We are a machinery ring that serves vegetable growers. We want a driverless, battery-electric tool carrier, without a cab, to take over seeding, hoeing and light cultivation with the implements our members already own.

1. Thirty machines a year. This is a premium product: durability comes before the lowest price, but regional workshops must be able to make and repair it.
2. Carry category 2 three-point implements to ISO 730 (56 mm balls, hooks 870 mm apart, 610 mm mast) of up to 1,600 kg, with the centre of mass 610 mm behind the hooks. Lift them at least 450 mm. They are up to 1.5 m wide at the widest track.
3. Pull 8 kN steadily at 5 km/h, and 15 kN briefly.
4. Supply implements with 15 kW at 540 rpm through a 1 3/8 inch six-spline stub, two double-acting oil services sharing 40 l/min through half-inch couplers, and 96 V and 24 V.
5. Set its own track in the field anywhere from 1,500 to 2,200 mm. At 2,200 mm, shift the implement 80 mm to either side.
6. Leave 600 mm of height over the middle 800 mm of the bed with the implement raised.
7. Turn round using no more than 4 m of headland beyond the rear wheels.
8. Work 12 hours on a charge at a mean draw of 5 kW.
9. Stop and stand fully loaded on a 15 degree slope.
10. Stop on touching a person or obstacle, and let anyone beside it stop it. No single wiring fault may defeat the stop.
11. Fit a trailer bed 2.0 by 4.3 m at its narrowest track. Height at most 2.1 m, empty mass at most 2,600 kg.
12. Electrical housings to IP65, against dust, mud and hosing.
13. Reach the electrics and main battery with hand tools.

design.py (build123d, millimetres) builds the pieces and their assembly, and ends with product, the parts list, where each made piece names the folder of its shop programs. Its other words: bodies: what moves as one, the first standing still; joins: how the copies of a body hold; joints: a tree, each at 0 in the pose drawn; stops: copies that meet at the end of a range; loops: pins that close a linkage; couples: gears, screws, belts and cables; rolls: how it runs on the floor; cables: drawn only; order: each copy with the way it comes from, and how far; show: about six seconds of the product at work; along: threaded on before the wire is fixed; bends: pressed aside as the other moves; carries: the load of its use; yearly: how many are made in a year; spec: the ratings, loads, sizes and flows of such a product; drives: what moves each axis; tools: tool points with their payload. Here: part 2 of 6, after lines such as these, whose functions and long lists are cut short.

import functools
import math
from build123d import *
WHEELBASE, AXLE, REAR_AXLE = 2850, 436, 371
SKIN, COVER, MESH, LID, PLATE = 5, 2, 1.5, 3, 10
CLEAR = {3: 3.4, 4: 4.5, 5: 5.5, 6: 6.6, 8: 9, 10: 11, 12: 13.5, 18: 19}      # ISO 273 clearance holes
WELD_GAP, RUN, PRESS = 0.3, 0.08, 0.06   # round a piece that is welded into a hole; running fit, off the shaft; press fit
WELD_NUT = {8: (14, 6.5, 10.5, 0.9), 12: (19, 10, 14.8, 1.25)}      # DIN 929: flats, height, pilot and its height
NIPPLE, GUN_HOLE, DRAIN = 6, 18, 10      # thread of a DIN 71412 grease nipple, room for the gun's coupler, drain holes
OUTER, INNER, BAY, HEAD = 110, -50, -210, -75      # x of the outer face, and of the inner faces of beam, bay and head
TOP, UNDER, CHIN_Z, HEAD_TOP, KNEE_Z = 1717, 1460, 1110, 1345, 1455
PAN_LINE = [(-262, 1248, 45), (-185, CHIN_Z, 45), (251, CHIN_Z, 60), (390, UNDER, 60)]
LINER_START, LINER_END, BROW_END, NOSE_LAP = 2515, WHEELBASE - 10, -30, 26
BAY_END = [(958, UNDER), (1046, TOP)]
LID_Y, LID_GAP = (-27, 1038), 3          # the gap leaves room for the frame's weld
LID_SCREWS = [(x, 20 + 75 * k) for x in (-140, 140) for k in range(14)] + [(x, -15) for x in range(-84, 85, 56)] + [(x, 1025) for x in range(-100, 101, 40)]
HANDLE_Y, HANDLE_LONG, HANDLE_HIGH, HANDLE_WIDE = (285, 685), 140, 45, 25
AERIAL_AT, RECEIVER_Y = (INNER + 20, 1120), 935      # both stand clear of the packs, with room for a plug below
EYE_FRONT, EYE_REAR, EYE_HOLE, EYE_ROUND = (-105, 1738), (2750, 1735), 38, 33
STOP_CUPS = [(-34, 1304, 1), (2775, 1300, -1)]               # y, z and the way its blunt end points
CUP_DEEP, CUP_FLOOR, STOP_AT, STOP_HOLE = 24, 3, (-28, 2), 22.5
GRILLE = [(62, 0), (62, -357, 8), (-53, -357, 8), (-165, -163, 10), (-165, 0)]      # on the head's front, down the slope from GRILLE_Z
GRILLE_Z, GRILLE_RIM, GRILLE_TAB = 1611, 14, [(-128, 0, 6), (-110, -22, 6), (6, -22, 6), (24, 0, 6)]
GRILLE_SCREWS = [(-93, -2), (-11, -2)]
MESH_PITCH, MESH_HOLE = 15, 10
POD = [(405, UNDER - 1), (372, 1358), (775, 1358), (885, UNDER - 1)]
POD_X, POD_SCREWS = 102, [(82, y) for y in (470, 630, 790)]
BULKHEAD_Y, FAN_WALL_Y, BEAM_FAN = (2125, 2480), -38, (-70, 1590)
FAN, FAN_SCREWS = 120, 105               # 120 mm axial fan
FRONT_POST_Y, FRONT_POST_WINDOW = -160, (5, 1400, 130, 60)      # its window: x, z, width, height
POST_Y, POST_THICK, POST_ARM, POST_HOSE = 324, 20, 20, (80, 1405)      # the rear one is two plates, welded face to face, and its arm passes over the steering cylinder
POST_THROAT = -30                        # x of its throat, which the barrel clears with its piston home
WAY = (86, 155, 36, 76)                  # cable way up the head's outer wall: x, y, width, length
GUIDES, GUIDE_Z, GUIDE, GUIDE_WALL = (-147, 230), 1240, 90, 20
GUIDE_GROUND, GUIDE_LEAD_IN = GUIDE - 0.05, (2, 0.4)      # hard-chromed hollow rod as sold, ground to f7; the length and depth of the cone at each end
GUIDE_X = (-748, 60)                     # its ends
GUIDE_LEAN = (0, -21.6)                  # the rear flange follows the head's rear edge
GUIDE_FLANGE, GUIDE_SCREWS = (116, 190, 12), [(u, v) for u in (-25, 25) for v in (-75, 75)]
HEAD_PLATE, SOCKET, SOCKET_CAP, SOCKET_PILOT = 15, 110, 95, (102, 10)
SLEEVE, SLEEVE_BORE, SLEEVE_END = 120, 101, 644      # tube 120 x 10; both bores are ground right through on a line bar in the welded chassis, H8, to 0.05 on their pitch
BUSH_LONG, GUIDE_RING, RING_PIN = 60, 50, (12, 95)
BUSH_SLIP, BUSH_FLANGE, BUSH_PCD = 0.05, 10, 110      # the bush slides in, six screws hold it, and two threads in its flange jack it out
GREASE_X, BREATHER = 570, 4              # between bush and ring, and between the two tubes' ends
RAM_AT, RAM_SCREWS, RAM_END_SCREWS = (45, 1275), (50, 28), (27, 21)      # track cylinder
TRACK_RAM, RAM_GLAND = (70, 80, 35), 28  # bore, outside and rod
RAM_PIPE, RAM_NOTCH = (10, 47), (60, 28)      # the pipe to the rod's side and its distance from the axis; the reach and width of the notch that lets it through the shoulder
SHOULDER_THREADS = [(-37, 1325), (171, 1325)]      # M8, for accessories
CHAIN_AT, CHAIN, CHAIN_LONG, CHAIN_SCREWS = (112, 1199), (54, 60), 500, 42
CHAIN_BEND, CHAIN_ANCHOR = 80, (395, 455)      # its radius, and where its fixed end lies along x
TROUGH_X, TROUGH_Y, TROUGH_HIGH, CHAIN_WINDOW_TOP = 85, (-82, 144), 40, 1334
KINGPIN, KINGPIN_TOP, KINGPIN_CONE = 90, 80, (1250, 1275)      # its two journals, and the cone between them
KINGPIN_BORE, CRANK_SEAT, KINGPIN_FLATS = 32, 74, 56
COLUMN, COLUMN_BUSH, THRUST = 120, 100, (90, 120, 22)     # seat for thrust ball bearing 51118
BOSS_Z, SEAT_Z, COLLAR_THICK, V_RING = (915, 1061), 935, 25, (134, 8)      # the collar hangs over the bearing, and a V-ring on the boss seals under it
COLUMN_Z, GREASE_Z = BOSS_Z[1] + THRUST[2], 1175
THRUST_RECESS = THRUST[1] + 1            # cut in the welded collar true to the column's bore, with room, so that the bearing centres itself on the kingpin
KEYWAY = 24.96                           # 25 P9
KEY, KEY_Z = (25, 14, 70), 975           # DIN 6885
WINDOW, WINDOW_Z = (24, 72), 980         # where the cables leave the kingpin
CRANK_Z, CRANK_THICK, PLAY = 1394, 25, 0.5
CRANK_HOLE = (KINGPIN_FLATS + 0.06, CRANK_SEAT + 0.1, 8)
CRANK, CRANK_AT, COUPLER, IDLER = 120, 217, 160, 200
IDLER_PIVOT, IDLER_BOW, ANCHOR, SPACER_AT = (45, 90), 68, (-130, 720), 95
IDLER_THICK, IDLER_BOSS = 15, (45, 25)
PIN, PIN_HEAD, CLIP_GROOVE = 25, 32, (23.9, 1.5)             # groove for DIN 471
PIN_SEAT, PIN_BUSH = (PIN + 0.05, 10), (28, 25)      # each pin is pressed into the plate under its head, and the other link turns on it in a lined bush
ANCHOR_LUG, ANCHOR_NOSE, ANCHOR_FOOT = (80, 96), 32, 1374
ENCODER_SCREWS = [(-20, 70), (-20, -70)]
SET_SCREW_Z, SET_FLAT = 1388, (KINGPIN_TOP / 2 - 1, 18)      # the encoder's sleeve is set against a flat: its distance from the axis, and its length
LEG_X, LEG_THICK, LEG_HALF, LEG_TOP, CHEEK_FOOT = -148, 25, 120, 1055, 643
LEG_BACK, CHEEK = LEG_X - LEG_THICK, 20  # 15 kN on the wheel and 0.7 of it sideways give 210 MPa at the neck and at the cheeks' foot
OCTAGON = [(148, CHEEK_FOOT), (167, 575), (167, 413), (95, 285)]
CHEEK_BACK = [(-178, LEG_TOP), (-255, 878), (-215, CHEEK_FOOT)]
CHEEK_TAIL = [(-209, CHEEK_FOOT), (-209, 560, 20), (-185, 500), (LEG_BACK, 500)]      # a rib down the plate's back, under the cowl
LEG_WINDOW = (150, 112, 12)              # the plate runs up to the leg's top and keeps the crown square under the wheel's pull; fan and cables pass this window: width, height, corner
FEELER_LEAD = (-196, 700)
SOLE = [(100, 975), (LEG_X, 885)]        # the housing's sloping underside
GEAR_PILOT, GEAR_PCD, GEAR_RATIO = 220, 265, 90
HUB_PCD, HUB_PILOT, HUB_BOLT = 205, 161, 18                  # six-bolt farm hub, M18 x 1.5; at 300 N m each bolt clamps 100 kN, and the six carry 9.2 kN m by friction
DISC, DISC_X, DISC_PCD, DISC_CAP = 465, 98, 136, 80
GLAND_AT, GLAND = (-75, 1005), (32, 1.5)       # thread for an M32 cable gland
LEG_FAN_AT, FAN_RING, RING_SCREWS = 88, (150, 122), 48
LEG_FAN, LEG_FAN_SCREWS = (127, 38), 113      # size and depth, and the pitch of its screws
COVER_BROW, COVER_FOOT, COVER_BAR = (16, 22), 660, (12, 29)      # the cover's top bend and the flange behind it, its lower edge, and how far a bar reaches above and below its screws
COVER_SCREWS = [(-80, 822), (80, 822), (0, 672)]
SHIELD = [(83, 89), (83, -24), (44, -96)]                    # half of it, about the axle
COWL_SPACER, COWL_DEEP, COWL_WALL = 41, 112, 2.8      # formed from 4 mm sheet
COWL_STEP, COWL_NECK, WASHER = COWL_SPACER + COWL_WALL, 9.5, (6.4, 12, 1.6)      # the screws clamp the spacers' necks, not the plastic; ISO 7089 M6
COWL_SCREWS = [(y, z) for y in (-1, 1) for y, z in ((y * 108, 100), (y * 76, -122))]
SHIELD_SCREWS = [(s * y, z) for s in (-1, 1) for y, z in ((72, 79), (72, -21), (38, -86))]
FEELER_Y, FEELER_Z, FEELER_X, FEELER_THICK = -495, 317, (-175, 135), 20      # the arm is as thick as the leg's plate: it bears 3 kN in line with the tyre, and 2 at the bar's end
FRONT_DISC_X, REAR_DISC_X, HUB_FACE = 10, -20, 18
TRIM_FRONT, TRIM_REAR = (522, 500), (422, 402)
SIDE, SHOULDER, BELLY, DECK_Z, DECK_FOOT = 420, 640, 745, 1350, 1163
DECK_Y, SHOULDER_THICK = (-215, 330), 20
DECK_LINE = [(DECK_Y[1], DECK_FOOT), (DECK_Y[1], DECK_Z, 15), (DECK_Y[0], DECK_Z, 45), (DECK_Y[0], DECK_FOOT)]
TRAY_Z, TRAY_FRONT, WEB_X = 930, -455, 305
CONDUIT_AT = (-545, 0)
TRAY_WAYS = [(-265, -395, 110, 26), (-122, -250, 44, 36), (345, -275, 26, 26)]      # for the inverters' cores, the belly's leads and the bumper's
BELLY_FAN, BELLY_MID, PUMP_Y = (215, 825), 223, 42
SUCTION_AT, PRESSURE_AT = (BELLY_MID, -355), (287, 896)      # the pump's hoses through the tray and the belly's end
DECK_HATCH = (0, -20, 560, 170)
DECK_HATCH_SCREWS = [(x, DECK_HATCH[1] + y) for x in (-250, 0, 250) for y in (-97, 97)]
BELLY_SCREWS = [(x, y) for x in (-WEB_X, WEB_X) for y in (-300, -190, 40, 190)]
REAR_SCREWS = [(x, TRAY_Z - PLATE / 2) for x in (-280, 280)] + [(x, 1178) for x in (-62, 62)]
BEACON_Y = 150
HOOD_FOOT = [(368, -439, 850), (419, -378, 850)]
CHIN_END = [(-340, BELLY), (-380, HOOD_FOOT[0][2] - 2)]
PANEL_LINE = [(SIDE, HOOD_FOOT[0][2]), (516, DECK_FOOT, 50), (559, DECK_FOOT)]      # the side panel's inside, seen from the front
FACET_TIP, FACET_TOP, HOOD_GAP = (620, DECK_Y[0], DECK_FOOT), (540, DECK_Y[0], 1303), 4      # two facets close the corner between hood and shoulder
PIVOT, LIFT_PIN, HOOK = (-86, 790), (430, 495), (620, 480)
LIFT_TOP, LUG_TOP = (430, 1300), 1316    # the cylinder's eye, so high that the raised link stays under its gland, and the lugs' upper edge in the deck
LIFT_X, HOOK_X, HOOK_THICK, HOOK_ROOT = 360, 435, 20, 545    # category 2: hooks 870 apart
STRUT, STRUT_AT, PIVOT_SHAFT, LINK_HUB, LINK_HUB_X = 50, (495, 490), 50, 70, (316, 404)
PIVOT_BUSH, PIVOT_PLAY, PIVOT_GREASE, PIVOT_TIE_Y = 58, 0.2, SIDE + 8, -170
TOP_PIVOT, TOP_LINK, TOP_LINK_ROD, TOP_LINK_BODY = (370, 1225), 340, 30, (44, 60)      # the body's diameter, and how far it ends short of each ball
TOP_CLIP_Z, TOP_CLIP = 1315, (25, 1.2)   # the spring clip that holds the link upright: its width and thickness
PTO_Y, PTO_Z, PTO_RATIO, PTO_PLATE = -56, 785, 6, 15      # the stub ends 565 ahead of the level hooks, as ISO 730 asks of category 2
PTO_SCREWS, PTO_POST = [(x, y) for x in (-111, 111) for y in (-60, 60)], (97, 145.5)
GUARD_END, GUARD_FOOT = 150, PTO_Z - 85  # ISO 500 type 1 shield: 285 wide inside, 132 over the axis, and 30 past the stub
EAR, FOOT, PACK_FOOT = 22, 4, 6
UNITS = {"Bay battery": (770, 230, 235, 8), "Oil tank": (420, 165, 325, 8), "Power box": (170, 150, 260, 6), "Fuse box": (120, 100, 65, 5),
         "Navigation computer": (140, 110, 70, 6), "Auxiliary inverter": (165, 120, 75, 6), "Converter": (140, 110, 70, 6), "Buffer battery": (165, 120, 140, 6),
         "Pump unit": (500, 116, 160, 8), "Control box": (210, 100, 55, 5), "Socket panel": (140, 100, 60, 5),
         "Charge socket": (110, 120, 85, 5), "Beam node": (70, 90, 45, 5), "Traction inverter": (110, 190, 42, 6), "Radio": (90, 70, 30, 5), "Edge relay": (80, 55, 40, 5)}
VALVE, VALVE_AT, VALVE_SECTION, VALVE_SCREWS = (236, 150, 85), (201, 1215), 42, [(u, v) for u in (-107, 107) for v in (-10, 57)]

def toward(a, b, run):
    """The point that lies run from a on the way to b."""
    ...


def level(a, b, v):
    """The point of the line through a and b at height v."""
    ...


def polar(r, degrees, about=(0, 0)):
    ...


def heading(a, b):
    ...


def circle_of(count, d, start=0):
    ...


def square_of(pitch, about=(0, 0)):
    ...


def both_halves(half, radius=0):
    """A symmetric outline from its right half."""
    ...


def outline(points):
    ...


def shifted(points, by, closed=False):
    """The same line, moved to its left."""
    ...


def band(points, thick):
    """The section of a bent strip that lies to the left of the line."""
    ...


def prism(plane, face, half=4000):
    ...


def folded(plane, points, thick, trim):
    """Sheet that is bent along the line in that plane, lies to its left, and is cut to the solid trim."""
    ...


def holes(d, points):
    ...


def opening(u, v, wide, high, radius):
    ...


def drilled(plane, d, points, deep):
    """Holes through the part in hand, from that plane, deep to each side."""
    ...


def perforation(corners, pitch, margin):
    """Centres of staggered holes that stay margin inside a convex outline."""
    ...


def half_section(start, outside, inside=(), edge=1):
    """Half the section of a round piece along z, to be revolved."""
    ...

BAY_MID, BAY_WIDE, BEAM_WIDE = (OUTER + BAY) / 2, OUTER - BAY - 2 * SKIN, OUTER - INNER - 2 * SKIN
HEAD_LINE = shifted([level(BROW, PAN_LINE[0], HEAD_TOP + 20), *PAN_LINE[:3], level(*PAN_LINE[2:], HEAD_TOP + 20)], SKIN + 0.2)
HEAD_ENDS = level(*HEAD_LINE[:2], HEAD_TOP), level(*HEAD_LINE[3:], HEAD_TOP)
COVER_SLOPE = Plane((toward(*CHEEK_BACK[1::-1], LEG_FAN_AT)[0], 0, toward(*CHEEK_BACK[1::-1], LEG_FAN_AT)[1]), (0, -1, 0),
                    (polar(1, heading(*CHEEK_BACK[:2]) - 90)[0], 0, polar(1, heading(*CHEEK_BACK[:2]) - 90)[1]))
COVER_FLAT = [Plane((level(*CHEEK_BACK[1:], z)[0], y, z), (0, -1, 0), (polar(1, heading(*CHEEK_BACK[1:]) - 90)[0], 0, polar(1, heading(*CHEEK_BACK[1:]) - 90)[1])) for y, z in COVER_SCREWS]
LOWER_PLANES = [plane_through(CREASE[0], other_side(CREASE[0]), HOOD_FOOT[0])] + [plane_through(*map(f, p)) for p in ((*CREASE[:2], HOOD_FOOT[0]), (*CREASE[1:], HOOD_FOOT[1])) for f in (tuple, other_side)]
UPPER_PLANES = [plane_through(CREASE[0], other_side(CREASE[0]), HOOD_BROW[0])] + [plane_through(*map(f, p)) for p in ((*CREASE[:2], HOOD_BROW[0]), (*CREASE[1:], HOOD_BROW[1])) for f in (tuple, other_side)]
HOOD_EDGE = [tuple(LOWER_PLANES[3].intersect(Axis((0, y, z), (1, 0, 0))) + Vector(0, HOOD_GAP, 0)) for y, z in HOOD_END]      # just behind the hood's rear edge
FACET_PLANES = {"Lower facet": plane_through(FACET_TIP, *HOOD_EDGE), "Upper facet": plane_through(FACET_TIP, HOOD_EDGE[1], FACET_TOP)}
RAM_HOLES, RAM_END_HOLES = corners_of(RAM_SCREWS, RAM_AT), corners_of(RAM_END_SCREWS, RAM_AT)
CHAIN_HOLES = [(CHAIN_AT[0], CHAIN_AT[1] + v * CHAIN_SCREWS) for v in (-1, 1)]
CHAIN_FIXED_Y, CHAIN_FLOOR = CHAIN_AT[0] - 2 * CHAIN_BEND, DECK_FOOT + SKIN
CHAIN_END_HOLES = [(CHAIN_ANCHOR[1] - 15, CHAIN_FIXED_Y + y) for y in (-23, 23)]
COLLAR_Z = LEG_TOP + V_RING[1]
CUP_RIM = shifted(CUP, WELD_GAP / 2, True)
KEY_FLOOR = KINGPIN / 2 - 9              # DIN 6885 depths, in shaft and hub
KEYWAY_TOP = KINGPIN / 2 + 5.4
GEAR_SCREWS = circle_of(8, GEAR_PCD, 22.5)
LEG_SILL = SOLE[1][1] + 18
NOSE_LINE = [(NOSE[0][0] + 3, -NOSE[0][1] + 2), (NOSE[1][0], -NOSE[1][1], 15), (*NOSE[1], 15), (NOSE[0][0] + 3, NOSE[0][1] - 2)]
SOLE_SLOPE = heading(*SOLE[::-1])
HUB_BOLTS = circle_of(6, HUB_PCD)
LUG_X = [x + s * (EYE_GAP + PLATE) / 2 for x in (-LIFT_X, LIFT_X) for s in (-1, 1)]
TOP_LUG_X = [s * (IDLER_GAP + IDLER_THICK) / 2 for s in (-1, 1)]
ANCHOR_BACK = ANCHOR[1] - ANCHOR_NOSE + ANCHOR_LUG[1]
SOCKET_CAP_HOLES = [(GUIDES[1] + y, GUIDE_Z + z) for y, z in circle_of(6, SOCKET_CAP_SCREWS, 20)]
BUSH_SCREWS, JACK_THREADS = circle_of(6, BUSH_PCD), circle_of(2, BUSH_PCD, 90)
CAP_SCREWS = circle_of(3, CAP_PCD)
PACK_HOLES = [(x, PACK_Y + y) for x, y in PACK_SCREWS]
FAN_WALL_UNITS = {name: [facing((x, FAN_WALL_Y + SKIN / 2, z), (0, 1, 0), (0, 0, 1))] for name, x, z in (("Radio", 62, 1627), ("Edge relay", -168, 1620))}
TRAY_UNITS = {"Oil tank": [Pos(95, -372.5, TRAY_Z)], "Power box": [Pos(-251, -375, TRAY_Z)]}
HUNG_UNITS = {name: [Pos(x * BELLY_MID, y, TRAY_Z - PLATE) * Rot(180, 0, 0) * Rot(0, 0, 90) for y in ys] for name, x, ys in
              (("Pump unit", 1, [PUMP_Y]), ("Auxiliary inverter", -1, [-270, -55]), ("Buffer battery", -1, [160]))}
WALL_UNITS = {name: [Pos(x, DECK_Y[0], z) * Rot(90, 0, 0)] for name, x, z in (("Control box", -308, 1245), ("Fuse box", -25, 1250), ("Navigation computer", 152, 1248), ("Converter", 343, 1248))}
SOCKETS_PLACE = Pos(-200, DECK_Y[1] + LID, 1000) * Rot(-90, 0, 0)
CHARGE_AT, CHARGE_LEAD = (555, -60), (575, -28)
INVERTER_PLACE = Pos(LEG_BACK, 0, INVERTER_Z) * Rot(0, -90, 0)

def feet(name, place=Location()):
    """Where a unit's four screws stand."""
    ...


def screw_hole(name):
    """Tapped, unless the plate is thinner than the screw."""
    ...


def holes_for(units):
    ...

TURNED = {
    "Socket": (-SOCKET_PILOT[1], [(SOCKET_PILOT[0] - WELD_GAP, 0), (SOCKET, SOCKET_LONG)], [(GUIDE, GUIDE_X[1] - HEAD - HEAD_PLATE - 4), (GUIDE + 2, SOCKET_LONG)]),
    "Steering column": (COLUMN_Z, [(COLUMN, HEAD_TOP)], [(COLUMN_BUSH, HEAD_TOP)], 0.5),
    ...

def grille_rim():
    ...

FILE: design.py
def make_grille_frame():
    with BuildPart() as part:
        with BuildSketch():
            add(grille_rim())
            add(outline([(*GRILLE[0], 6), *GRILLE[1:4], (*GRILLE[4], 6), *GRILLE_TAB]), mode=Mode.SUBTRACT)
            holes(CLEAR[5], GRILLE_SCREWS)
        extrude(amount=COVER / 2, both=True)
    return part.part


def make_grille_mesh():
    with BuildPart() as part:
        with BuildSketch():
            add(grille_rim())
            holes(CLEAR[5], GRILLE_SCREWS)
        extrude(amount=MESH / 2, both=True)
        drilled(Plane.XY, MESH_HOLE, perforation([(GRILLE[0][0], -16), *GRILLE[1:4], (GRILLE[4][0], -16)], MESH_PITCH, 4), MESH)
    return part.part


@functools.cache
def make_head_pan_left():
    with BuildPart() as part:
        with BuildSketch(Plane.YZ.offset(HEAD)):
            add(band([toward(*PAN_LINE[:2], NOSE_LAP), *PAN_LINE[1:3], level(*PAN_LINE[2:], HEAD_TOP)], SKIN))
        extrude(amount=OUTER - SKIN - HEAD)
        drilled(Plane.XY.offset(CHIN_Z), COLUMN + WELD_GAP, [(0, 0)], 10)
        drilled(Plane.XY.offset(CHIN_Z), DRAIN, [(70, -110)], 10)
    return part.part


def make_head_pan_right():
    return mirror(make_head_pan_left(), Plane.YZ)


def guide_screws():
    return [Pos(y, GUIDE_Z) * Rot(0, 0, lean) * Pos(*at) for y, lean in zip(GUIDES, GUIDE_LEAN) for at in GUIDE_SCREWS]


def make_head_plate():
    with BuildPart() as part:
        with BuildSketch(Plane.YZ):
            add(outline([HEAD_ENDS[0], *HEAD_LINE[1:4], HEAD_ENDS[1]]))
            holes(SOCKET_PILOT[0], [(y, GUIDE_Z) for y in GUIDES])
            holes(GUN_HOLE, [(0, GREASE_Z)])
            holes(12, guide_screws() + RAM_END_HOLES)
            holes(6, CHAIN_HOLES)
            opening(*CHAIN_AT, CHAIN[0] - 6, CHAIN[1] - 4, 4)
        extrude(amount=HEAD_PLATE / 2, both=True)
    return part.part


def make_head_deck():
    front, rear = HEAD_ENDS[0][0], level(*HEAD_LINE[3:], HEAD_TOP - PLATE)[0]
    with BuildPart() as part:
        with BuildSketch():
            add(outline([(HEAD + HEAD_PLATE, front), (OUTER - SKIN, front), (OUTER - SKIN, rear), (HEAD + HEAD_PLATE, rear)]))
            holes(COLUMN + WELD_GAP, [(0, 0)])
            opening(HEAD + HEAD_PLATE, 0, 24, 66, 2)
            opening(OUTER, STOP_CUPS[0][0], 2 * CUP_DEEP + 10, 176, 8)
            opening(WAY[0] + 10, WAY[1], WAY[2] + 20, WAY[3], 8)
            holes(IDLER_BOSS[0] + WELD_GAP, [IDLER_PIVOT])
            holes(5, ENCODER_SCREWS)
        extrude(amount=PLATE / 2, both=True)
    return part.part


def make_head_post():
    with BuildPart() as part:
        with BuildSketch(Plane.XZ):
            add(outline([(HEAD + HEAD_PLATE, HEAD_TOP), (OUTER - SKIN, HEAD_TOP), (OUTER - SKIN, UNDER), (BAY + SKIN, UNDER), (BAY + SKIN, UNDER - POST_ARM), (POST_THROAT, UNDER - POST_ARM, 35), (POST_THROAT, HEAD_TOP + 23, 20)]))
            holes(34, [POST_HOSE])
        extrude(amount=POST_THICK / 2, both=True)
    return part.part


def make_front_post():
    """Stands behind the grille; its inner edge clears the body's shoulder when the track closes."""
    with BuildPart() as part:
        with BuildSketch(Plane.XZ):
            add(outline([(HEAD, HEAD_TOP), (OUTER - SKIN, HEAD_TOP), (OUTER - SKIN, UNDER), (BAY + SKIN, UNDER), (BAY + SKIN, UNDER - 15), (-110, HEAD_TOP + 15, 30)]))
            opening(*FRONT_POST_WINDOW, 25)
        extrude(amount=PLATE / 2, both=True)
    return part.part


def collar(outside, bore, z):
    with BuildPart() as part:
        with BuildSketch(Plane.XY.offset(z[0])):
            Circle(outside / 2)
            holes(bore, [(0, 0)])
        extrude(amount=z[1] - z[0])
    return part.part


def make_idler_boss():
    return collar(IDLER_BOSS[0], 20, (0, IDLER_BOSS[1]))


def make_column_gusset():
    with BuildPart() as part:
        with BuildSketch(Plane.YZ):
            add(outline([(COLUMN / 2, COLLAR_Z + COLLAR_THICK), (112, COLLAR_Z + COLLAR_THICK), (145, CHIN_Z - 3), (145, CHIN_Z), (COLUMN / 2, CHIN_Z)]))
        extrude(amount=PLATE / 2, both=True)
    return part.part


def make_socket_cap():
    with BuildPart() as part:
        with BuildSketch():
            Circle(SOCKET_CAP / 2)
            holes(CLEAR[4], [(y - GUIDES[1], z - GUIDE_Z) for y, z in SOCKET_CAP_HOLES])
        extrude(amount=LID / 2, both=True)
    return part.part


def make_bulkhead():
    with BuildPart() as part:
        with BuildSketch(Plane.XZ):
            Rectangle(BEAM_WIDE, TOP - UNDER - 2 * SKIN)
            opening(0, 0, 80, 150, 25)
            opening(BEAM_WIDE / 2, 0, 36, 40, 8)
        extrude(amount=SKIN / 2, both=True)
    return part.part


def make_fan_wall():
    with BuildPart() as part:
        with BuildSketch(Plane.XZ):
            with Locations((BAY_MID, (TOP + UNDER) / 2)):
                Rectangle(BAY_WIDE, TOP - UNDER - 2 * SKIN - 1)
            holes(FAN - 6, [BEAM_FAN])
            holes(4, square_of(FAN_SCREWS, BEAM_FAN))
            opening(50, 1520, 50, 60, 12)
            for name, (place,) in FAN_WALL_UNITS.items():
                holes(screw_hole(name), [(foot.position.X, foot.position.Z + 0.5) for foot in feet(name, place)])
        extrude(amount=SKIN / 2, both=True)
    return part.part


def make_front_eye():
    foot = [(-120, 1655), (-72, 1626, 12), (-14, 1706)]
    tangent = lambda p, way: polar(EYE_ROUND, heading(EYE_FRONT, p) + way * math.degrees(math.acos(EYE_ROUND / math.dist(EYE_FRONT, p))), EYE_FRONT)
    with BuildPart() as part:
        with BuildSketch(Plane.YZ):
            add(outline([*foot, tangent(foot[2], 1), tangent(foot[0], -1)]))
            with Locations(EYE_FRONT):
                Circle(EYE_ROUND)
            holes(EYE_HOLE, [EYE_FRONT])
        extrude(amount=PLATE / 2, both=True)
    return part.part


def make_rear_eye():
    with BuildPart() as part:
        with BuildSketch(Plane.YZ):
            with Locations(EYE_REAR):
                with Locations((0, -30)):
                    SlotCenterToCenter(60, 2 * EYE_ROUND, rotation=90)
                Circle(EYE_HOLE / 2 - 4, mode=Mode.SUBTRACT)
        extrude(amount=PLATE / 2, both=True)
    return part.part


def make_anchor_fin():
    with BuildPart() as part:
        with BuildSketch(Plane.YZ):
            add(outline([(ANCHOR[1] - ANCHOR_NOSE, UNDER), (ANCHOR[1] - ANCHOR_NOSE, ANCHOR_FOOT, 8), (ANCHOR_BACK, ANCHOR_FOOT), (ANCHOR_BACK, UNDER)]))
        extrude(amount=PLATE / 2, both=True)
    return part.part


def make_anchor_back():
    """With the tail, it leads the steering cylinder's force into the bay's walls."""
    inner, outer = BAY + SKIN, POD_X - 36
    with BuildPart() as part:
        with BuildSketch(Plane.XZ):
            add(outline([(inner, UNDER), (inner, ANCHOR_FOOT + 30, 10), (ANCHOR[0] - 50, ANCHOR_FOOT, 10), (ANCHOR[0] + 60, ANCHOR_FOOT, 10), (outer, UNDER - 20, 10), (outer, UNDER)]))
        extrude(amount=PLATE / 2, both=True)
    return part.part


def make_anchor_tail():
    with BuildPart() as part:
        with BuildSketch(Plane.YZ):
            add(outline([(ANCHOR_BACK + PLATE, UNDER), (ANCHOR_BACK + PLATE, ANCHOR_FOOT), (BAY_END[0][0], UNDER - 20, 10), BAY_END[0]]))
        extrude(amount=PLATE / 2, both=True)
    return part.part


def make_anchor_lug():
    with BuildPart() as part:
        with BuildSketch():
            with Locations((0, -ANCHOR_NOSE)):
                Rectangle(*ANCHOR_LUG, align=(Align.CENTER, Align.MIN))
            holes(PIN, [(0, 0)])
        extrude(amount=PLATE / 2, both=True)
    return part.part


def make_lid():
    with BuildPart() as part:
        with BuildSketch():
            with Locations((0, sum(LID_Y) / 2)):
                RectangleRounded(BAY_WIDE - 2 * LID_GAP, LID_Y[1] - LID_Y[0], 10)
            holes(CLEAR[8], LID_SCREWS)
            holes(16, [(0, RECEIVER_Y)])
        extrude(amount=LID)
    return part.part


def make_handle():
    foot = HANDLE_LONG / 2
    with BuildPart() as part:
        with BuildSketch(Plane.YZ):
            add(band([(foot + 24, LID), (foot, LID, 6), (foot - 30, HANDLE_HIGH, 9), (30 - foot, HANDLE_HIGH, 9), (-foot, LID, 6), (-foot - 24, LID)], LID))
        extrude(amount=HANDLE_WIDE / 2, both=True)
    return part.part


@functools.cache
def make_pod_left():
    top, bottom = UNDER, POD[1][1]
    section = [(POD_X - 34, top), (POD_X, top, 5), (POD_X, bottom, 5), (POD_X - 120, bottom)]
    side = [(POD[0][0] + 30, top + 5), (POD[0][0] + 30, top - 8), (POD[0][0], top - 8), (POD[1][0], bottom + 8), (POD[1][0], bottom - 5), (POD[2][0], bottom - 5), (POD[2][0], bottom + 6), (POD[3][0], top - 6), (POD[3][0], top + 5)]
    with BuildPart() as part:
        add(folded(Plane.XZ, section[::-1], COVER, prism(Plane.YZ, outline(side))))
        drilled(Plane.XY.offset(top), CLEAR[5], POD_SCREWS, 5)
        drilled(Plane.XY.offset(bottom), 13, POD_SCREWS, 5)      # the driver passes here
    return part.part


def make_pod_right():
    return mirror(make_pod_left(), Plane.YZ)


def make_stop_cup_wall():
    """A strip rolled round the cup's outline, with its seam in the bottom side."""
    seam = toward(*CUP_RIM[:2], 50)
    with BuildPart() as part:
        with BuildSketch():
            add(band([toward(seam, CUP_RIM[1], 0.2), *CUP_RIM[1:], CUP_RIM[0], seam], MESH))
        extrude(amount=CUP_DEEP / 2, both=True)
    return part.part


def make_stop_cup_floor():
    with BuildPart() as part:
        with BuildSketch():
            add(outline(CUP_RIM))
            holes(STOP_HOLE, [STOP_AT])      # IEC 60947-5-1 panel hole for a 22 mm switch
        extrude(amount=CUP_FLOOR / 2, both=True)
    return part.part


# ================================================================ track slide
def make_guide_tube():
    r, bore, (long, deep), (start, end) = GUIDE_GROUND / 2, GUIDE / 2 - GUIDE_WALL, GUIDE_LEAD_IN, GUIDE_X
    with BuildPart() as part:
        revolve(Plane.XZ * outline([(bore, start), (r - deep, start), (r, start + long), (r, end - long), (r - deep, end), (bore, end)]), Axis.Z)
        drilled(Plane.YZ, RING_PIN[0], [(0, start + GUIDE_RING / 2)], GUIDE)
    return part.part


def make_guide_flange():
    with BuildPart() as part:
        with BuildSketch():
            RectangleRounded(*GUIDE_FLANGE[:2], 35)
            holes(GUIDE_GROUND + WELD_GAP, [(0, 0)])
            holes(CLEAR[12], GUIDE_SCREWS)
        extrude(amount=-GUIDE_FLANGE[2])
    return part.part


def turned(name, grease=None):
    """grease: the diameter and height of a hole through the wall that looks toward -y."""
    with BuildPart() as part:
        revolve(half_section(*TURNED[name]), Axis.Z)
        if grease:
            drilled(Plane.XZ.offset(COLUMN), grease[0], [(0, grease[1])], COLUMN)
    return part.part


def make_socket():
    return turned("Socket")


def make_guide_ring():
    with BuildPart() as part:
        revolve(half_section(*TURNED["Guide ring"]), Axis.Z)
        drilled(Plane.YZ, RING_PIN[0], [(0, GUIDE_RING / 2)], SLEEVE_BORE)
    return part.part


def make_guide_bush():
    """The slide's gland; its flange stands on z = 0."""
    with BuildPart() as part:
        revolve(half_section(*TURNED["Guide bush"]), Axis.Z)
        drilled(Plane.XY.offset(BUSH_FLANGE), CLEAR[5], BUSH_SCREWS, BUSH_FLANGE)
        drilled(Plane.XY.offset(BUSH_FLANGE), 5, JACK_THREADS, BUSH_FLANGE)
    return part.part


def make_guide_sleeve():
    with BuildPart() as part:
        with BuildSketch():
            Circle(SLEEVE / 2)
            holes(SLEEVE_BORE, [(0, 0)])
        extrude(amount=SLEEVE_END, both=True)
        for end in (-SLEEVE_END, SLEEVE_END):
            drilled(Plane.XY.offset(end), 5, BUSH_SCREWS, 16)
        drilled(Plane.XZ.offset(SLEEVE / 2), NIPPLE, [(0, -GREASE_X), (0, GREASE_X)], 15)
        drilled(Plane.XZ.offset(SLEEVE / 2), BREATHER, [(0, 0)], 15)
    return part.part


def make_chain_trough():
    """The chain's bend slides on it; the charging cores dive through it inside the bend."""
    half, top = (TROUGH_Y[1] - TROUGH_Y[0]) / 2 + LID, CHAIN_FLOOR + TROUGH_HIGH
    with BuildPart() as part:
        with BuildSketch(Plane.YZ.offset(TROUGH_X)):
            add(band([(-half, top), (-half, CHAIN_FLOOR - LID, 2 * LID), (half, CHAIN_FLOOR - LID, 2 * LID), (half, top)], LID))
        extrude(amount=SIDE - PLATE - TROUGH_X)
        with BuildSketch(Plane.XY.offset(CHAIN_FLOOR)):
            with Locations((SIDE - PLATE, 0)):
                RectangleRounded(136, 2 * CHAIN_BEND - CHAIN[0] - 10, 20)
        extrude(amount=-LID, mode=Mode.SUBTRACT)
    return part.part


# ================================================================ steering
def make_steering_column():
    return turned("Steering column", (NIPPLE, GREASE_Z))


def make_lower_kingpin_bush():
    return turned("Lower kingpin bush")


def make_upper_kingpin_bush():
    return turned("Upper kingpin bush")


def cable_window():
    with BuildSketch(Plane.YZ) as window:
        with Locations((0, WINDOW_Z)):
            SlotOverall(WINDOW[1], WINDOW[0], rotation=90)
    return window.sketch


def make_kingpin():
    with BuildPart() as part:
        revolve(half_section(*TURNED["Kingpin"]), Axis.Z)
        with BuildSketch(Plane.YZ.offset(KEY_FLOOR)):
            with Locations((0, KEY_Z)):
                SlotOverall(KEY[2], KEYWAY, rotation=90)
        extrude(amount=KEY[1], mode=Mode.SUBTRACT)
        extrude(cable_window(), amount=-KINGPIN, mode=Mode.SUBTRACT)
        with BuildSketch(Plane.XY.offset(CRANK_Z)):
            with Locations(*[(x * (KINGPIN_FLATS / 2 + 10), 0) for x in (-1, 1)]):
                Rectangle(20, KINGPIN)
        extrude(amount=CRANK_THICK, mode=Mode.SUBTRACT)
        with BuildSketch(Plane.XY.offset(CRANK_Z)):
            with Locations((-SET_FLAT[0] - 10, 0)):
                Rectangle(20, KINGPIN)
        extrude(amount=-SET_FLAT[1], mode=Mode.SUBTRACT)
    return part.part


def make_leg_boss():
    with BuildPart() as part:
        revolve(half_section(*TURNED["Leg boss"]), Axis.Z)
        with BuildSketch(Plane.XY.offset(BOSS_Z[0])):
            Rectangle(KEYWAY_TOP, KEY[0], align=(Align.MIN, Align.CENTER))
        extrude(amount=BOSS_Z[1] - BOSS_Z[0], mode=Mode.SUBTRACT)
        extrude(cable_window(), amount=-COLUMN, mode=Mode.SUBTRACT)
    return part.part


def lever(a, ra, b, rb):
    """Two round ends and the tangents between them."""
    way, lean = heading(a, b), math.degrees(math.acos((ra - rb) / math.dist(a, b)))
    with BuildSketch() as sketch:
        add(outline([polar(ra, way + lean, a), polar(ra, way - lean, a), polar(rb, way - lean, b), polar(rb, way + lean, b)]))
        for at, r in ((a, ra), (b, rb)):
            with Locations(at):
                Circle(r)
    return sketch.sketch


def make_steering_crank():
    with BuildPart() as part:
        with BuildSketch():
            add(lever((0, 0), 58, polar(CRANK, CRANK_AT), 27))
            opening(0, 0, *CRANK_HOLE)
            holes(PIN_BUSH[0], [polar(CRANK, CRANK_AT)])
        extrude(amount=CRANK_THICK / 2, both=True)
    return part.part


def make_coupler_plate():
    with BuildPart() as part:
        with BuildSketch():
            add(lever((0, 0), 25, (COUPLER, 0), 25))
            holes(PIN, [(0, 0)])
            holes(PIN_BUSH[0], [(COUPLER, 0)])
            holes(14 + WELD_GAP, [(SPACER_AT, 0)])
        extrude(amount=PLATE / 2, both=True)
    return part.part


def make_coupler_spacer():
    return turned("Coupler spacer")


def make_idler_plate():
    """Bowed and notched, so that it passes the kingpin at full lock."""
    elbow = (IDLER / 2, -IDLER_BOW)
    with BuildPart() as part:
        with BuildSketch():
            add([lever((0, 0), 29, elbow, 22), lever((IDLER, 0), 25, elbow, 22), lever((0, 0), 29, (IDLER, 0), 25), outline([(0, 0), elbow, (IDLER, 0)])])
            add(outline([(23, 40), (98, -59, 50), (173, 40)]), mode=Mode.SUBTRACT)
            holes(36 + WELD_GAP, [(0, 0)])
            holes(PIN, [(IDLER, 0)])
        extrude(amount=IDLER_THICK / 2, both=True)
    return part.part


def make_idler_hub():
    return turned("Idler hub")


def make_crank_pin():
    return turned("Crank pin")


def make_link_pin():
    return turned("Link pin")


def make_eye_pin():
    return turned("Eye pin")


def make_lift_pin():
    return turned("Lift pin")


# ================================================================ front leg
def make_leg_plate():
    with BuildPart() as part:
        with BuildSketch(Plane.YZ):
            add(outline(both_halves([(LEG_HALF, LEG_TOP - PLATE), (LEG_HALF, CHEEK_FOOT), OCTAGON[0], *[(*p, 12) for p in OCTAGON[1:]]])))
            opening(0, LEG_SILL + LEG_WINDOW[1] / 2, *LEG_WINDOW)
            holes(GEAR_PILOT, [(0, AXLE)])
            holes(12, [(y, AXLE + z) for y, z in GEAR_SCREWS])
            holes(6, [(f.position.Y, f.position.Z) for f in feet("Traction inverter", INVERTER_PLACE)])
            holes(6, [(y, AXLE + z) for y, z in COWL_SCREWS])
        extrude(amount=LEG_THICK / 2, both=True)
    return part.part


def make_leg_cheek():
    with BuildPart() as part:
        with BuildSketch(Plane.XZ):
            add(outline([(0, LEG_TOP), (*CHEEK_BACK[0], COVER_BROW[0] + 0.5), (*CHEEK_BACK[1], 3.5), CHEEK_BACK[2], *CHEEK_TAIL, (LEG_BACK, CHEEK_FOOT), (LEG_X, CHEEK_FOOT), (*SOLE[1], 12), (0, SOLE[0][1] - 36)]))
            holes(GLAND[0], [GLAND_AT])
            holes(8, [FEELER_LEAD])
        extrude(amount=CHEEK / 2, both=True)
    return part.part


def inside_nose(gap, step):
    """From between the cheeks, out past their ends at x = step, and round the inside of the nose."""
    line = shifted(NOSE_LINE, SKIN + gap)
    y = level(line[0][1::-1], line[1][1::-1], step)[0]
    return [(step, -LEG_HALF), (step, y), *line[1:3], (step, -y), (step, LEG_HALF)]


def make_leg_nose():
    below = [(-20, level(*[p[::-1] for p in SOLE], -20)[0]), (120, level(*[p[::-1] for p in SOLE], 120)[0])]
    with BuildPart() as part:
        add(folded(Plane.XY, NOSE_LINE, SKIN, prism(Plane.XZ, outline([*below, (120, LEG_TOP), (-20, LEG_TOP)]))))
    return part.part


def make_leg_top():
    with BuildPart() as part:
        with BuildSketch(Plane.XY.offset(LEG_TOP)):
            add(outline([(CHEEK_BACK[0][0] + 11, -LEG_HALF), *inside_nose(0.2, WELD_GAP), (CHEEK_BACK[0][0] + 11, LEG_HALF)]))
            holes(COLUMN + WELD_GAP, [(0, 0)])
        extrude(amount=-PLATE)
    return part.part


def make_leg_sole():
    """Lies on SOLE_PLANE; the boss passes through it at a slant."""
    stretch, lean = 1 / math.cos(math.radians(SOLE_SLOPE)), PLATE * math.tan(math.radians(SOLE_SLOPE))
    with BuildPart() as part:
        with BuildSketch():
            add(outline([(LEG_X * stretch + lean + 0.2, -LEG_HALF), *[(x * stretch, y, *r) for x, y, *r in inside_nose(WELD_GAP / 2, lean)], (LEG_X * stretch + lean + 0.2, LEG_HALF)]))
            with Locations((lean / 2, 0)):
                SlotOverall((COLUMN + WELD_GAP) * stretch + lean + 0.4, COLUMN + WELD_GAP, mode=Mode.SUBTRACT)
        extrude(amount=PLATE)
    return part.part


def make_thrust_collar(recessed=True):
    with BuildPart() as part:
        with BuildSketch():
            RegularPolygon(100, 8, major_radius=False, rotation=22.5)
            holes(COLUMN + WELD_GAP, [(0, 0)])
        extrude(amount=COLLAR_THICK)
        if recessed:
            drilled(Plane.XY, THRUST_RECESS, [(0, 0)], COLUMN_Z - COLLAR_Z)
    return part.part


def make_cover_bar():
    with BuildPart() as part:
        with BuildSketch():
            with Locations((0, (COVER_BAR[0] - COVER_BAR[1]) / 2)):
                Rectangle(2 * LEG_HALF, sum(COVER_BAR))
            holes(5, [(y, 0) for y, _ in COVER_SCREWS])
        extrude(amount=-SKIN)
    return part.part


def make_feeler_arm():
    root = OCTAGON[1][0]
    with BuildPart() as part:
        with BuildSketch(Plane.YZ):
            add(outline([(-root, 505), (-root - 60, 450, 30), (FEELER_Y + 40, FEELER_Z + 20, 20), (FEELER_Y, FEELER_Z + 20), (FEELER_Y, FEELER_Z - 20), (FEELER_Y + 45, FEELER_Z - 20, 10), (-root - 62, 418, 30), (-root, OCTAGON[2][1] + 4)]))
        extrude(amount=LEG_THICK / 2, both=True)
    return part.part


def make_feeler_bar():
    with BuildPart() as part:
        with BuildSketch(Plane.XZ):
            RectangleRounded(FEELER_X[1] - FEELER_X[0], 50, 5)
        extrude(amount=FEELER_THICK / 2, both=True)
    return part.part


def make_leg_cover():
    with BuildPart() as part:
        with BuildSketch(Plane.XZ):
            add(band([(CHEEK_BACK[0][0] + COVER_BROW[1], LEG_TOP), (*CHEEK_BACK[0], COVER_BROW[0]), (*CHEEK_BACK[1], 3), level(*CHEEK_BACK[1:], COVER_FOOT)], -COVER))
        extrude(amount=LEG_HALF + CHEEK, both=True)
        drilled(COVER_SLOPE, 8, perforation(circle_of(24, FAN_RING[1]), 12, 3), 4)
        drilled(COVER_SLOPE, CLEAR[4], square_of(2 * RING_SCREWS) + square_of(LEG_FAN_SCREWS), 4)
        for plane in COVER_FLAT:
            drilled(plane, CLEAR[5], [(0, 0)], 4)
    return part.part


def make_fan_ring():
    with BuildPart() as part:
        with BuildSketch():
            Circle(FAN_RING[0] / 2)
            holes(FAN_RING[1], [(0, 0)])
            holes(CLEAR[4], square_of(2 * RING_SCREWS))
        extrude(amount=COVER)
    return part.part


def frustum(foot, top, z, inset, floor):
    """Between two symmetric outlines, given by their halves at the heights z; all its faces moved in by inset, and carried down to the floor."""
    solid = Solid.make_box(600, 600, z[1] - inset - floor, Plane((-300, -300, floor)))
    low, high = ([Vector(u, v, height) for u, v, _ in both_halves(half)] for half, height in zip((foot, top), z))
    for a, b, c in zip(low, low[1:] + low[:1], high):
        solid = solid.split(Plane(origin=a, z_dir=(c - a).cross(b - a)).offset(-inset), Keep.BOTTOM)
    return solid


def cowl_form(inset, base):
    """The cowl's shape from z = base up, inset from its outside: a shallow octagon, which runs on past the cowl's open top, and the shield that stands on it."""
    octagon = [(y, z - AXLE) for y, z in [level(*OCTAGON[:2], CHEEK_FOOT + 30), *OCTAGON[1:]]]
    grown = lambda half, by: [p[:2] for p in shifted(both_halves(half), by, True)[:len(half)]]
    root = [(SHIELD[0][0] + 11, SHIELD[0][1] + 46), *grown(SHIELD, 11)[1:]]
    with BuildPart() as form:
        add(frustum(octagon, grown(octagon, -3), (0, COWL_STEP), inset, base))
        add(frustum(root, grown(SHIELD, 5), (COWL_STEP, COWL_DEEP), inset, COWL_STEP - inset - 1))
        valley = lambda e: abs(e.center().Z - COWL_STEP + inset) < 0.01 and abs(e.center().X) < 110 and -120 < e.center().Y < 160
        fillet([e for e in form.edges() if e.center().Z > base + 0.1 and not valley(e)], 8 - inset)
        fillet([e for e in form.edges() if valley(e)], 4 + inset)
    return form.part

def make_motor_cowl():
    """Its top is open to the leg, whose fan blows through it over the motor's fins and out by the shield."""
    with BuildPart() as part:
        add(cowl_form(0, PLAY))
        add(cowl_form(COWL_WALL, -1), mode=Mode.SUBTRACT)
        drilled(Plane.XY.offset(COWL_STEP), COWL_NECK + 0.5, COWL_SCREWS, 6)
        split(bisect_by=Plane.XZ.offset(AXLE - CHEEK_FOOT + 2))
        drilled(Plane.XY.offset(COWL_DEEP), CLEAR[4], SHIELD_SCREWS, 4)
        drilled(Plane.XY.offset(COWL_DEEP), 8, perforation(both_halves(SHIELD), 11, 21), 4)
    return part.part


def make_shield_frame():
    rim = both_halves(SHIELD, 8)[::-1]
    with BuildPart() as part:
        with BuildSketch():
            add(outline(rim))
            add(outline([(u, v, 4) for u, v, _ in shifted(rim, 16, True)]), mode=Mode.SUBTRACT)
            holes(CLEAR[4], SHIELD_SCREWS)
        extrude(amount=COVER)
    return part.part


def make_wheel_disc():
    with BuildPart() as part:
        with BuildSketch():
            Circle(DISC / 2)
            holes(DISC_CAP + 4, [(0, 0)])
            holes(CLEAR[10], circle_of(4, DISC_PCD))
        extrude(amount=COVER)
    return part.part


def trim_ring(outside, inside):
    with BuildPart() as part:
        with BuildSketch():
            Circle(outside / 2)
            holes(inside, [(0, 0)])
        extrude(amount=MESH)
    return part.part


def make_front_trim_ring():
    return trim_ring(*TRIM_FRONT)


def make_rear_trim_ring():
    return trim_ring(*TRIM_REAR)


# ================================================================ rear hub
def make_stub_axle():
    return turned("Stub axle")


def make_rear_hub():
    with BuildPart() as part:
        revolve(half_section(*TURNED["Rear hub"]), Axis.Z)
        drilled(Plane.XY.offset(REAR_DISC_X), HUB_BOLT, HUB_BOLTS, 25)
        drilled(Plane.XY.offset(HUB_FACE), 5, CAP_SCREWS, 16)
    return part.part


# ================================================================ body: chassis
def make_chassis_plate():
    front, rear, step = DECK_Y[0] + SKIN, DECK_Y[1] - SKIN, DECK_FOOT - 0.3
    with BuildPart() as part:
        with BuildSketch(Plane.YZ):
            add(outline([(CHIN_END[0][0] + 3.8, BELLY), (259, BELLY, 10), (286, 853, 100), (338, 1013, 200), (428, step, 6), (rear - 0.2, step), (rear - 0.2, DECK_Z - SKIN, 11), (front + 0.2, DECK_Z - SKIN, 41),
                         (front + 0.2, step), (-262, step, 6), (-352, 852), (CHIN_END[1][0] + 4.6, CHIN_END[1][1] - 2)]))
            holes(SLEEVE + WELD_GAP, [(y, GUIDE_Z) for y in GUIDES])
            opening(front, GUIDE_Z, 30, 60, 3)
            holes(LINK_HUB + WELD_GAP, [PIVOT])
            opening(sum(TROUGH_Y) / 2, (CHAIN_FLOOR + CHAIN_WINDOW_TOP) / 2, TROUGH_Y[1] - TROUGH_Y[0], CHAIN_WINDOW_TOP - CHAIN_FLOOR, 3)
        extrude(amount=PLATE / 2, both=True)
    return part.part


def make_shoulder_plate():
    with BuildPart() as part:
        with BuildSketch(Plane.YZ):
            add(outline(DECK_LINE))
            holes(SLEEVE + WELD_GAP, [(y, GUIDE_Z) for y in GUIDES])
            holes(TRACK_RAM[1] + 1, [RAM_AT])
            opening(RAM_AT[0] - RAM_NOTCH[0] / 2, RAM_AT[1], *RAM_NOTCH, 6)
            holes(12, RAM_HOLES)
            holes(8, SHOULDER_THREADS)
            opening(CHAIN_AT[0], DECK_FOOT, CHAIN[0] + 4, 2 * (CHAIN_AT[1] - DECK_FOOT) + CHAIN[1] + 4, 3)
        extrude(amount=SHOULDER_THICK / 2, both=True)
    return part.part


def make_deck():
    with BuildPart() as part:
        with BuildSketch(Plane.YZ):
            add(band(DECK_LINE, SKIN))
        extrude(amount=SHOULDER - SHOULDER_THICK, both=True)
        with BuildSketch(Plane.XY.offset(DECK_Z)):
            with Locations(DECK_HATCH[:2]):
                RectangleRounded(*DECK_HATCH[2:], 20)
            with Locations((CONDUIT_AT[0] - 10, CONDUIT_AT[1])):
                SlotOverall(90, 50)
        extrude(amount=-SKIN, mode=Mode.SUBTRACT)
        drilled(Plane.XY.offset(DECK_Z), 5, DECK_HATCH_SCREWS, 8)
        drilled(Plane.XY.offset(DECK_Z), WELD_NUT[12][2], [(0, BEACON_Y)], 8)
        with BuildSketch(Plane.XZ.offset(-DECK_Y[1])):
            for lugs, thick in ((LUG_X, PLATE), (TOP_LUG_X, IDLER_THICK)):
                with Locations(*[(x, DECK_FOOT) for x in lugs]):
                    Rectangle(thick + WELD_GAP, 2 * (LUG_TOP - DECK_FOOT) + 1)
            with Locations(*[(x * (VALVE_AT[0] - 82), DECK_FOOT) for x in (-1, 1)]):
                RectangleRounded(70, 40, 8)
        extrude(amount=SKIN, mode=Mode.SUBTRACT)
        with BuildSketch(Plane.XZ.offset(-DECK_Y[0])):
            with Locations((0, DECK_FOOT)):
                RectangleRounded(200, 46, 12)
        extrude(amount=-SKIN, mode=Mode.SUBTRACT)
        drilled(Plane.XZ.offset(-DECK_Y[1]), 5, [*REAR_SCREWS[2:], (0, TOP_CLIP_Z)], 8)
        drilled(Plane.XZ.offset(-DECK_Y[1]), CLEAR[8], [(x * VALVE_AT[0] + u, VALVE_AT[1] + v) for x in (-1, 1) for u, v in VALVE_SCREWS], 8)
        for name, (place,) in WALL_UNITS.items():
            for foot in feet(name, place):
                drilled(Plane(foot), screw_hole(name), [(0, 0)], 8)
    return part.part


def make_valve_pad():
    """Backs two of a valve block's screws."""
    low, high = (v for _, v in VALVE_SCREWS[:2])
    with BuildPart() as part:
        with BuildSketch():
            with Locations((0, (low + high) / 2)):
                RectangleRounded(30, high - low + 30, 5)
            holes(8, [(0, low), (0, high)])
        extrude(amount=-PLATE)
    return part.part


def make_shoulder_floor():
    with BuildPart() as part:
        with BuildSketch():
            add(outline([(SIDE, DECK_Y[0] + SKIN), (SHOULDER - SHOULDER_THICK, DECK_Y[0] + SKIN), (SHOULDER - SHOULDER_THICK, DECK_Y[1] - SKIN), (SIDE, DECK_Y[1] - SKIN)]))
            holes_for({"Charge socket": [Pos(*CHARGE_AT) * Rot(0, 0, 90)]})
            opening(*CHARGE_LEAD, 24, 56, 10)
            holes(CLEAR[6], CHAIN_END_HOLES)
            holes(GUN_HOLE, [(GREASE_X, y) for y in GUIDES])
        extrude(amount=SKIN / 2, both=True)
    return part.part


def make_tray():
    inside = SIDE - PLATE
    with BuildPart() as part:
        with BuildSketch(Plane.XY.offset(TRAY_Z)):
            add(outline(both_halves([(362, TRAY_FRONT, 10), (inside, -375), (inside, DECK_Y[1])])))
            for cable_way in TRAY_WAYS:
                opening(*cable_way, 10)
            holes(48, [SUCTION_AT])
            holes(CLEAR[10], PACK_HOLES)
            holes_for(TRAY_UNITS)
            holes_for(HUNG_UNITS)
        extrude(amount=-PLATE)
        drilled(Plane.XZ.offset(-DECK_Y[1]), 5, REAR_SCREWS[:2], 16)
    return part.part


def make_web():
    with BuildPart() as part:
        with BuildSketch(Plane.YZ):
            add(outline([(-330, BELLY + COVER), (DECK_Y[1], BELLY + COVER), (DECK_Y[1], TRAY_Z - PLATE), (-370, TRAY_Z - PLATE)]))
            holes(LINK_HUB + WELD_GAP, [PIVOT])
        extrude(amount=PLATE / 2, both=True)
        drilled(Plane.XY.offset(BELLY + COVER), 6, [(0, y) for _, y in BELLY_SCREWS[:4]], 16)
    return part.part


def make_pivot_tie():
    """Braces the web and the chassis plate against a link's sideways load."""
    with BuildPart() as part:
        with BuildSketch(Plane.XZ):
            add(outline([(WEB_X + PLATE / 2, BELLY + 10), (SIDE - PLATE, BELLY + 10), (SIDE - PLATE, TRAY_Z - PLATE), (WEB_X + PLATE / 2, TRAY_Z - PLATE)]))
        extrude(amount=PLATE / 2, both=True)
    return part.part


def make_belly_end():
    """Closes one half of the belly behind, and lets its air through."""
    inner, outer, top = PTO_POST[1], WEB_X - PLATE / 2, TRAY_Z - PLATE
    notch = (PRESSURE_AT[0] - 16, PRESSURE_AT[1] - 16)
    with BuildPart() as part:
        with BuildSketch(Plane.XZ):
            add(outline([(inner, BELLY + COVER), (outer, BELLY + COVER), (outer, notch[1]), (*notch, 14), (notch[0], top), (inner, top)]))
            holes(8, [(BELLY_FAN[0] + u, BELLY_FAN[1] + v) for u, v in perforation(circle_of(24, FAN - 12), 12, 3)])
            holes(CLEAR[4], square_of(2 * RING_SCREWS, BELLY_FAN))
        extrude(amount=SKIN / 2, both=True)
    return part.part


def make_take_off_post():
    with BuildPart() as part:
        with BuildSketch(Plane.XZ):
            add(outline([(PTO_POST[0], PTO_Z - 80, 8), (PTO_POST[1], PTO_Z - 80), (PTO_POST[1], TRAY_Z - PLATE), (PTO_POST[0], TRAY_Z - PLATE)]))
            holes(12, [(x, PTO_Z + z) for x, z in PTO_SCREWS[2:]])
        extrude(amount=PTO_PLATE / 2, both=True)
    return part.part


def make_take_off_guard():
    """The shield over the stub; its sides run on, lower, as the belly's inner walls."""
    x, top = PTO_POST[1], TRAY_Z - PLATE
    side = [(PTO_Y, GUARD_FOOT), (GUARD_END, GUARD_FOOT, 30), (GUARD_END + 30, BELLY + COVER + 1, 30), (DECK_Y[1], BELLY + COVER + 1), (DECK_Y[1], top - 16), (GUARD_END, top - 16, 4), (GUARD_END, TRAY_Z), (PTO_Y, TRAY_Z)]
    with BuildPart() as part:
        add(folded(Plane.XZ, [(x, GUARD_FOOT - 10), (x, top, 8), (-x, top, 8), (-x, GUARD_FOOT - 10)], LID, prism(Plane.YZ, outline(side))))
    return part.part


def make_lift_lug():
    y, z = LIFT_TOP
    with BuildPart() as part:
        with BuildSketch(Plane.YZ):
            add(outline([(268, 1190), (345, 1190, 10), (378, z - 31, 15), (y + 32, z - 31, 28), (y + 32, z + 31, 28), (365, z + 31, 15), (DECK_Y[1] + 8, LUG_TOP, 15), (268, LUG_TOP)]))
            holes(SLEEVE + WELD_GAP, [(GUIDES[1], GUIDE_Z)])
            holes(PIN, [LIFT_TOP])
        extrude(amount=PLATE / 2, both=True)
    return part.part


def make_top_link_lug():
    y, z = TOP_PIVOT
    with BuildPart() as part:
        with BuildSketch(Plane.YZ):
            add(outline([(268, 1190), (300, DECK_FOOT, 20), (DECK_Y[1] + 8, DECK_FOOT, 10), (y + 36, z - 24, 30), (y + 36, z + 22, 30), (DECK_Y[1] + 8, LUG_TOP), (268, LUG_TOP)]))
            holes(SLEEVE + WELD_GAP, [(GUIDES[1], GUIDE_Z)])
            holes(PIN, [TOP_PIVOT])
        extrude(amount=IDLER_THICK / 2, both=True)
    return part.part


def make_pivot_boss():
    return turned("Pivot boss", (NIPPLE, PIVOT_GREASE))


def make_pivot_bush():
    return turned("Pivot bush", (4, PIVOT_GREASE))


def make_belly_pan():
    """Open in the middle, where the take-off's motor blows its air out."""
    slot = [(PTO_POST[1] + 2, DECK_Y[1]), (PTO_POST[1] + 2, PTO_Y - 20, 5), (PTO_POST[0], PTO_Y - 20, 5), (PTO_POST[0], -345, 15)]
    with BuildPart() as part:
        with BuildSketch(Plane.XY.offset(BELLY)):
            add(outline(both_halves([(WEB_X + 12, -378, 20), (WEB_X + 12, DECK_Y[1], 5), *slot])))
            holes(CLEAR[6], BELLY_SCREWS)
            holes(GUN_HOLE, [(x * (2 * LIFT_X - PIVOT_GREASE), PIVOT[0]) for x in (-1, 1)])
        extrude(amount=COVER)
    return part.part


def make_rear_cover():
    """Its top edge is cut away under the valve blocks and round the top link's lugs."""
    half, foot, top = SIDE - PLATE - 2, TRAY_Z - 13, DECK_FOOT - 1
    inner, outer, under = VALVE_AT[0] - VALVE[0] / 2 - 3, VALVE_AT[0] + VALVE[0] / 2 + 3, VALVE_AT[1] - VALVE[1] / 2 - 2
    with BuildPart() as part:
        with BuildSketch(Plane.XZ.offset(-DECK_Y[1])):
            add(outline(both_halves([(half, foot, 6), (half, top, 6), (outer, top, 6), (outer, under, 2), (inner, under, 2), (inner, top + 28, 6), (46, top + 28, 6), (46, top - 2, 2)])))
            holes(CLEAR[5], REAR_SCREWS + [(foot.position.X, foot.position.Z) for foot in feet("Socket panel", SOCKETS_PLACE)])
            opening(SOCKETS_PLACE.position.X, SOCKETS_PLACE.position.Z, 60, 30, 10)
        extrude(amount=-LID)
    return part.part


def side_panel(notched):
    """Leans out along the hood's rear edge, and blends into the shoulder's underside."""
    trim = prism(Plane.YZ, outline([(-400, BELLY), (252, BELLY), (338, 1013), (DECK_Y[1] - SKIN + 80, DECK_FOOT - 40), (DECK_Y[1] - SKIN + 80, DECK_Z), (-400, DECK_Z)])).split(FACET_PLANES["Lower facet"].offset(-0.6), Keep.BOTTOM)
    if notched:
        long, wide, high, _ = UNITS["Charge socket"]
        trim -= Pos(CHARGE_AT[0], CHARGE_AT[1], DECK_FOOT) * Box(2 * wide, long + 2 * EAR + 6, 2 * high + 30, mode=Mode.PRIVATE)
    with BuildPart() as part:
        add(folded(Plane.XZ, PANEL_LINE[::-1], COVER, trim))
    return part.part


def make_side_panel_left():
    return side_panel(False)


def make_side_panel_right():
    return mirror(side_panel(True), Plane.YZ)


def facet(name, corners):
    """Flat, in its own plane; the corners are seen from the front."""
    plane = FACET_PLANES[name]
    with BuildPart() as part:
        extrude(plane.to_local_coords(clipped([plane * Face.make_rect(800, 800)], prism(Plane.XZ, outline(corners)))[0]), amount=COVER / 2, both=True)
    return part.part


def make_lower_facet():
    edge, panel = [(x, z) for x, _, z in HOOD_EDGE], shifted(PANEL_LINE, -COVER)
    return facet("Lower facet", [(FACET_TIP[0], panel[2][1]), FACET_TIP[::2], edge[1], level(*edge, 1100), level(*panel[:2], 1100), panel[1]])


def make_upper_facet():
    return facet("Upper facet", [(x, z, 1) for x, _, z in (FACET_TIP, FACET_TOP, HOOD_EDGE[1])])


def make_deck_hatch():
    with BuildPart() as part:
        with BuildSketch(Plane.XY.offset(DECK_Z)):
            with Locations(DECK_HATCH[:2]):
                RectangleRounded(DECK_HATCH[2] + 48, DECK_HATCH[3] + 48, 25)
            holes(CLEAR[5], DECK_HATCH_SCREWS)
        extrude(amount=COVER)
    return part.part


# ================================================================ body: hood, chin and bumper
def wedge(planes, z, radius):
    """What lies behind all the planes between two heights, rounded where they meet."""
    solid = Solid.make_box(2400, 1200, z[1] - z[0], Plane((-1200, -1300, z[0])))
    for plane in planes:
        solid = solid.split(plane, Keep.BOTTOM)
    on = lambda point: sum(abs((point - p.origin).dot(p.z_dir)) < 0.01 for p in planes)
    return solid.fillet(radius, [e for e in solid.edges() if on(e.center()) == 2])


@functools.cache
def lower_wedge(facets=5):
    return wedge(LOWER_PLANES[:facets], (BELLY - 10 if facets == 3 else HOOD_FOOT[0][2] - 10, DECK_Z + 20), 45)


@functools.cache
def upper_wedge():
    return wedge(UPPER_PLANES, (1150, DECK_Z + 20), 6)
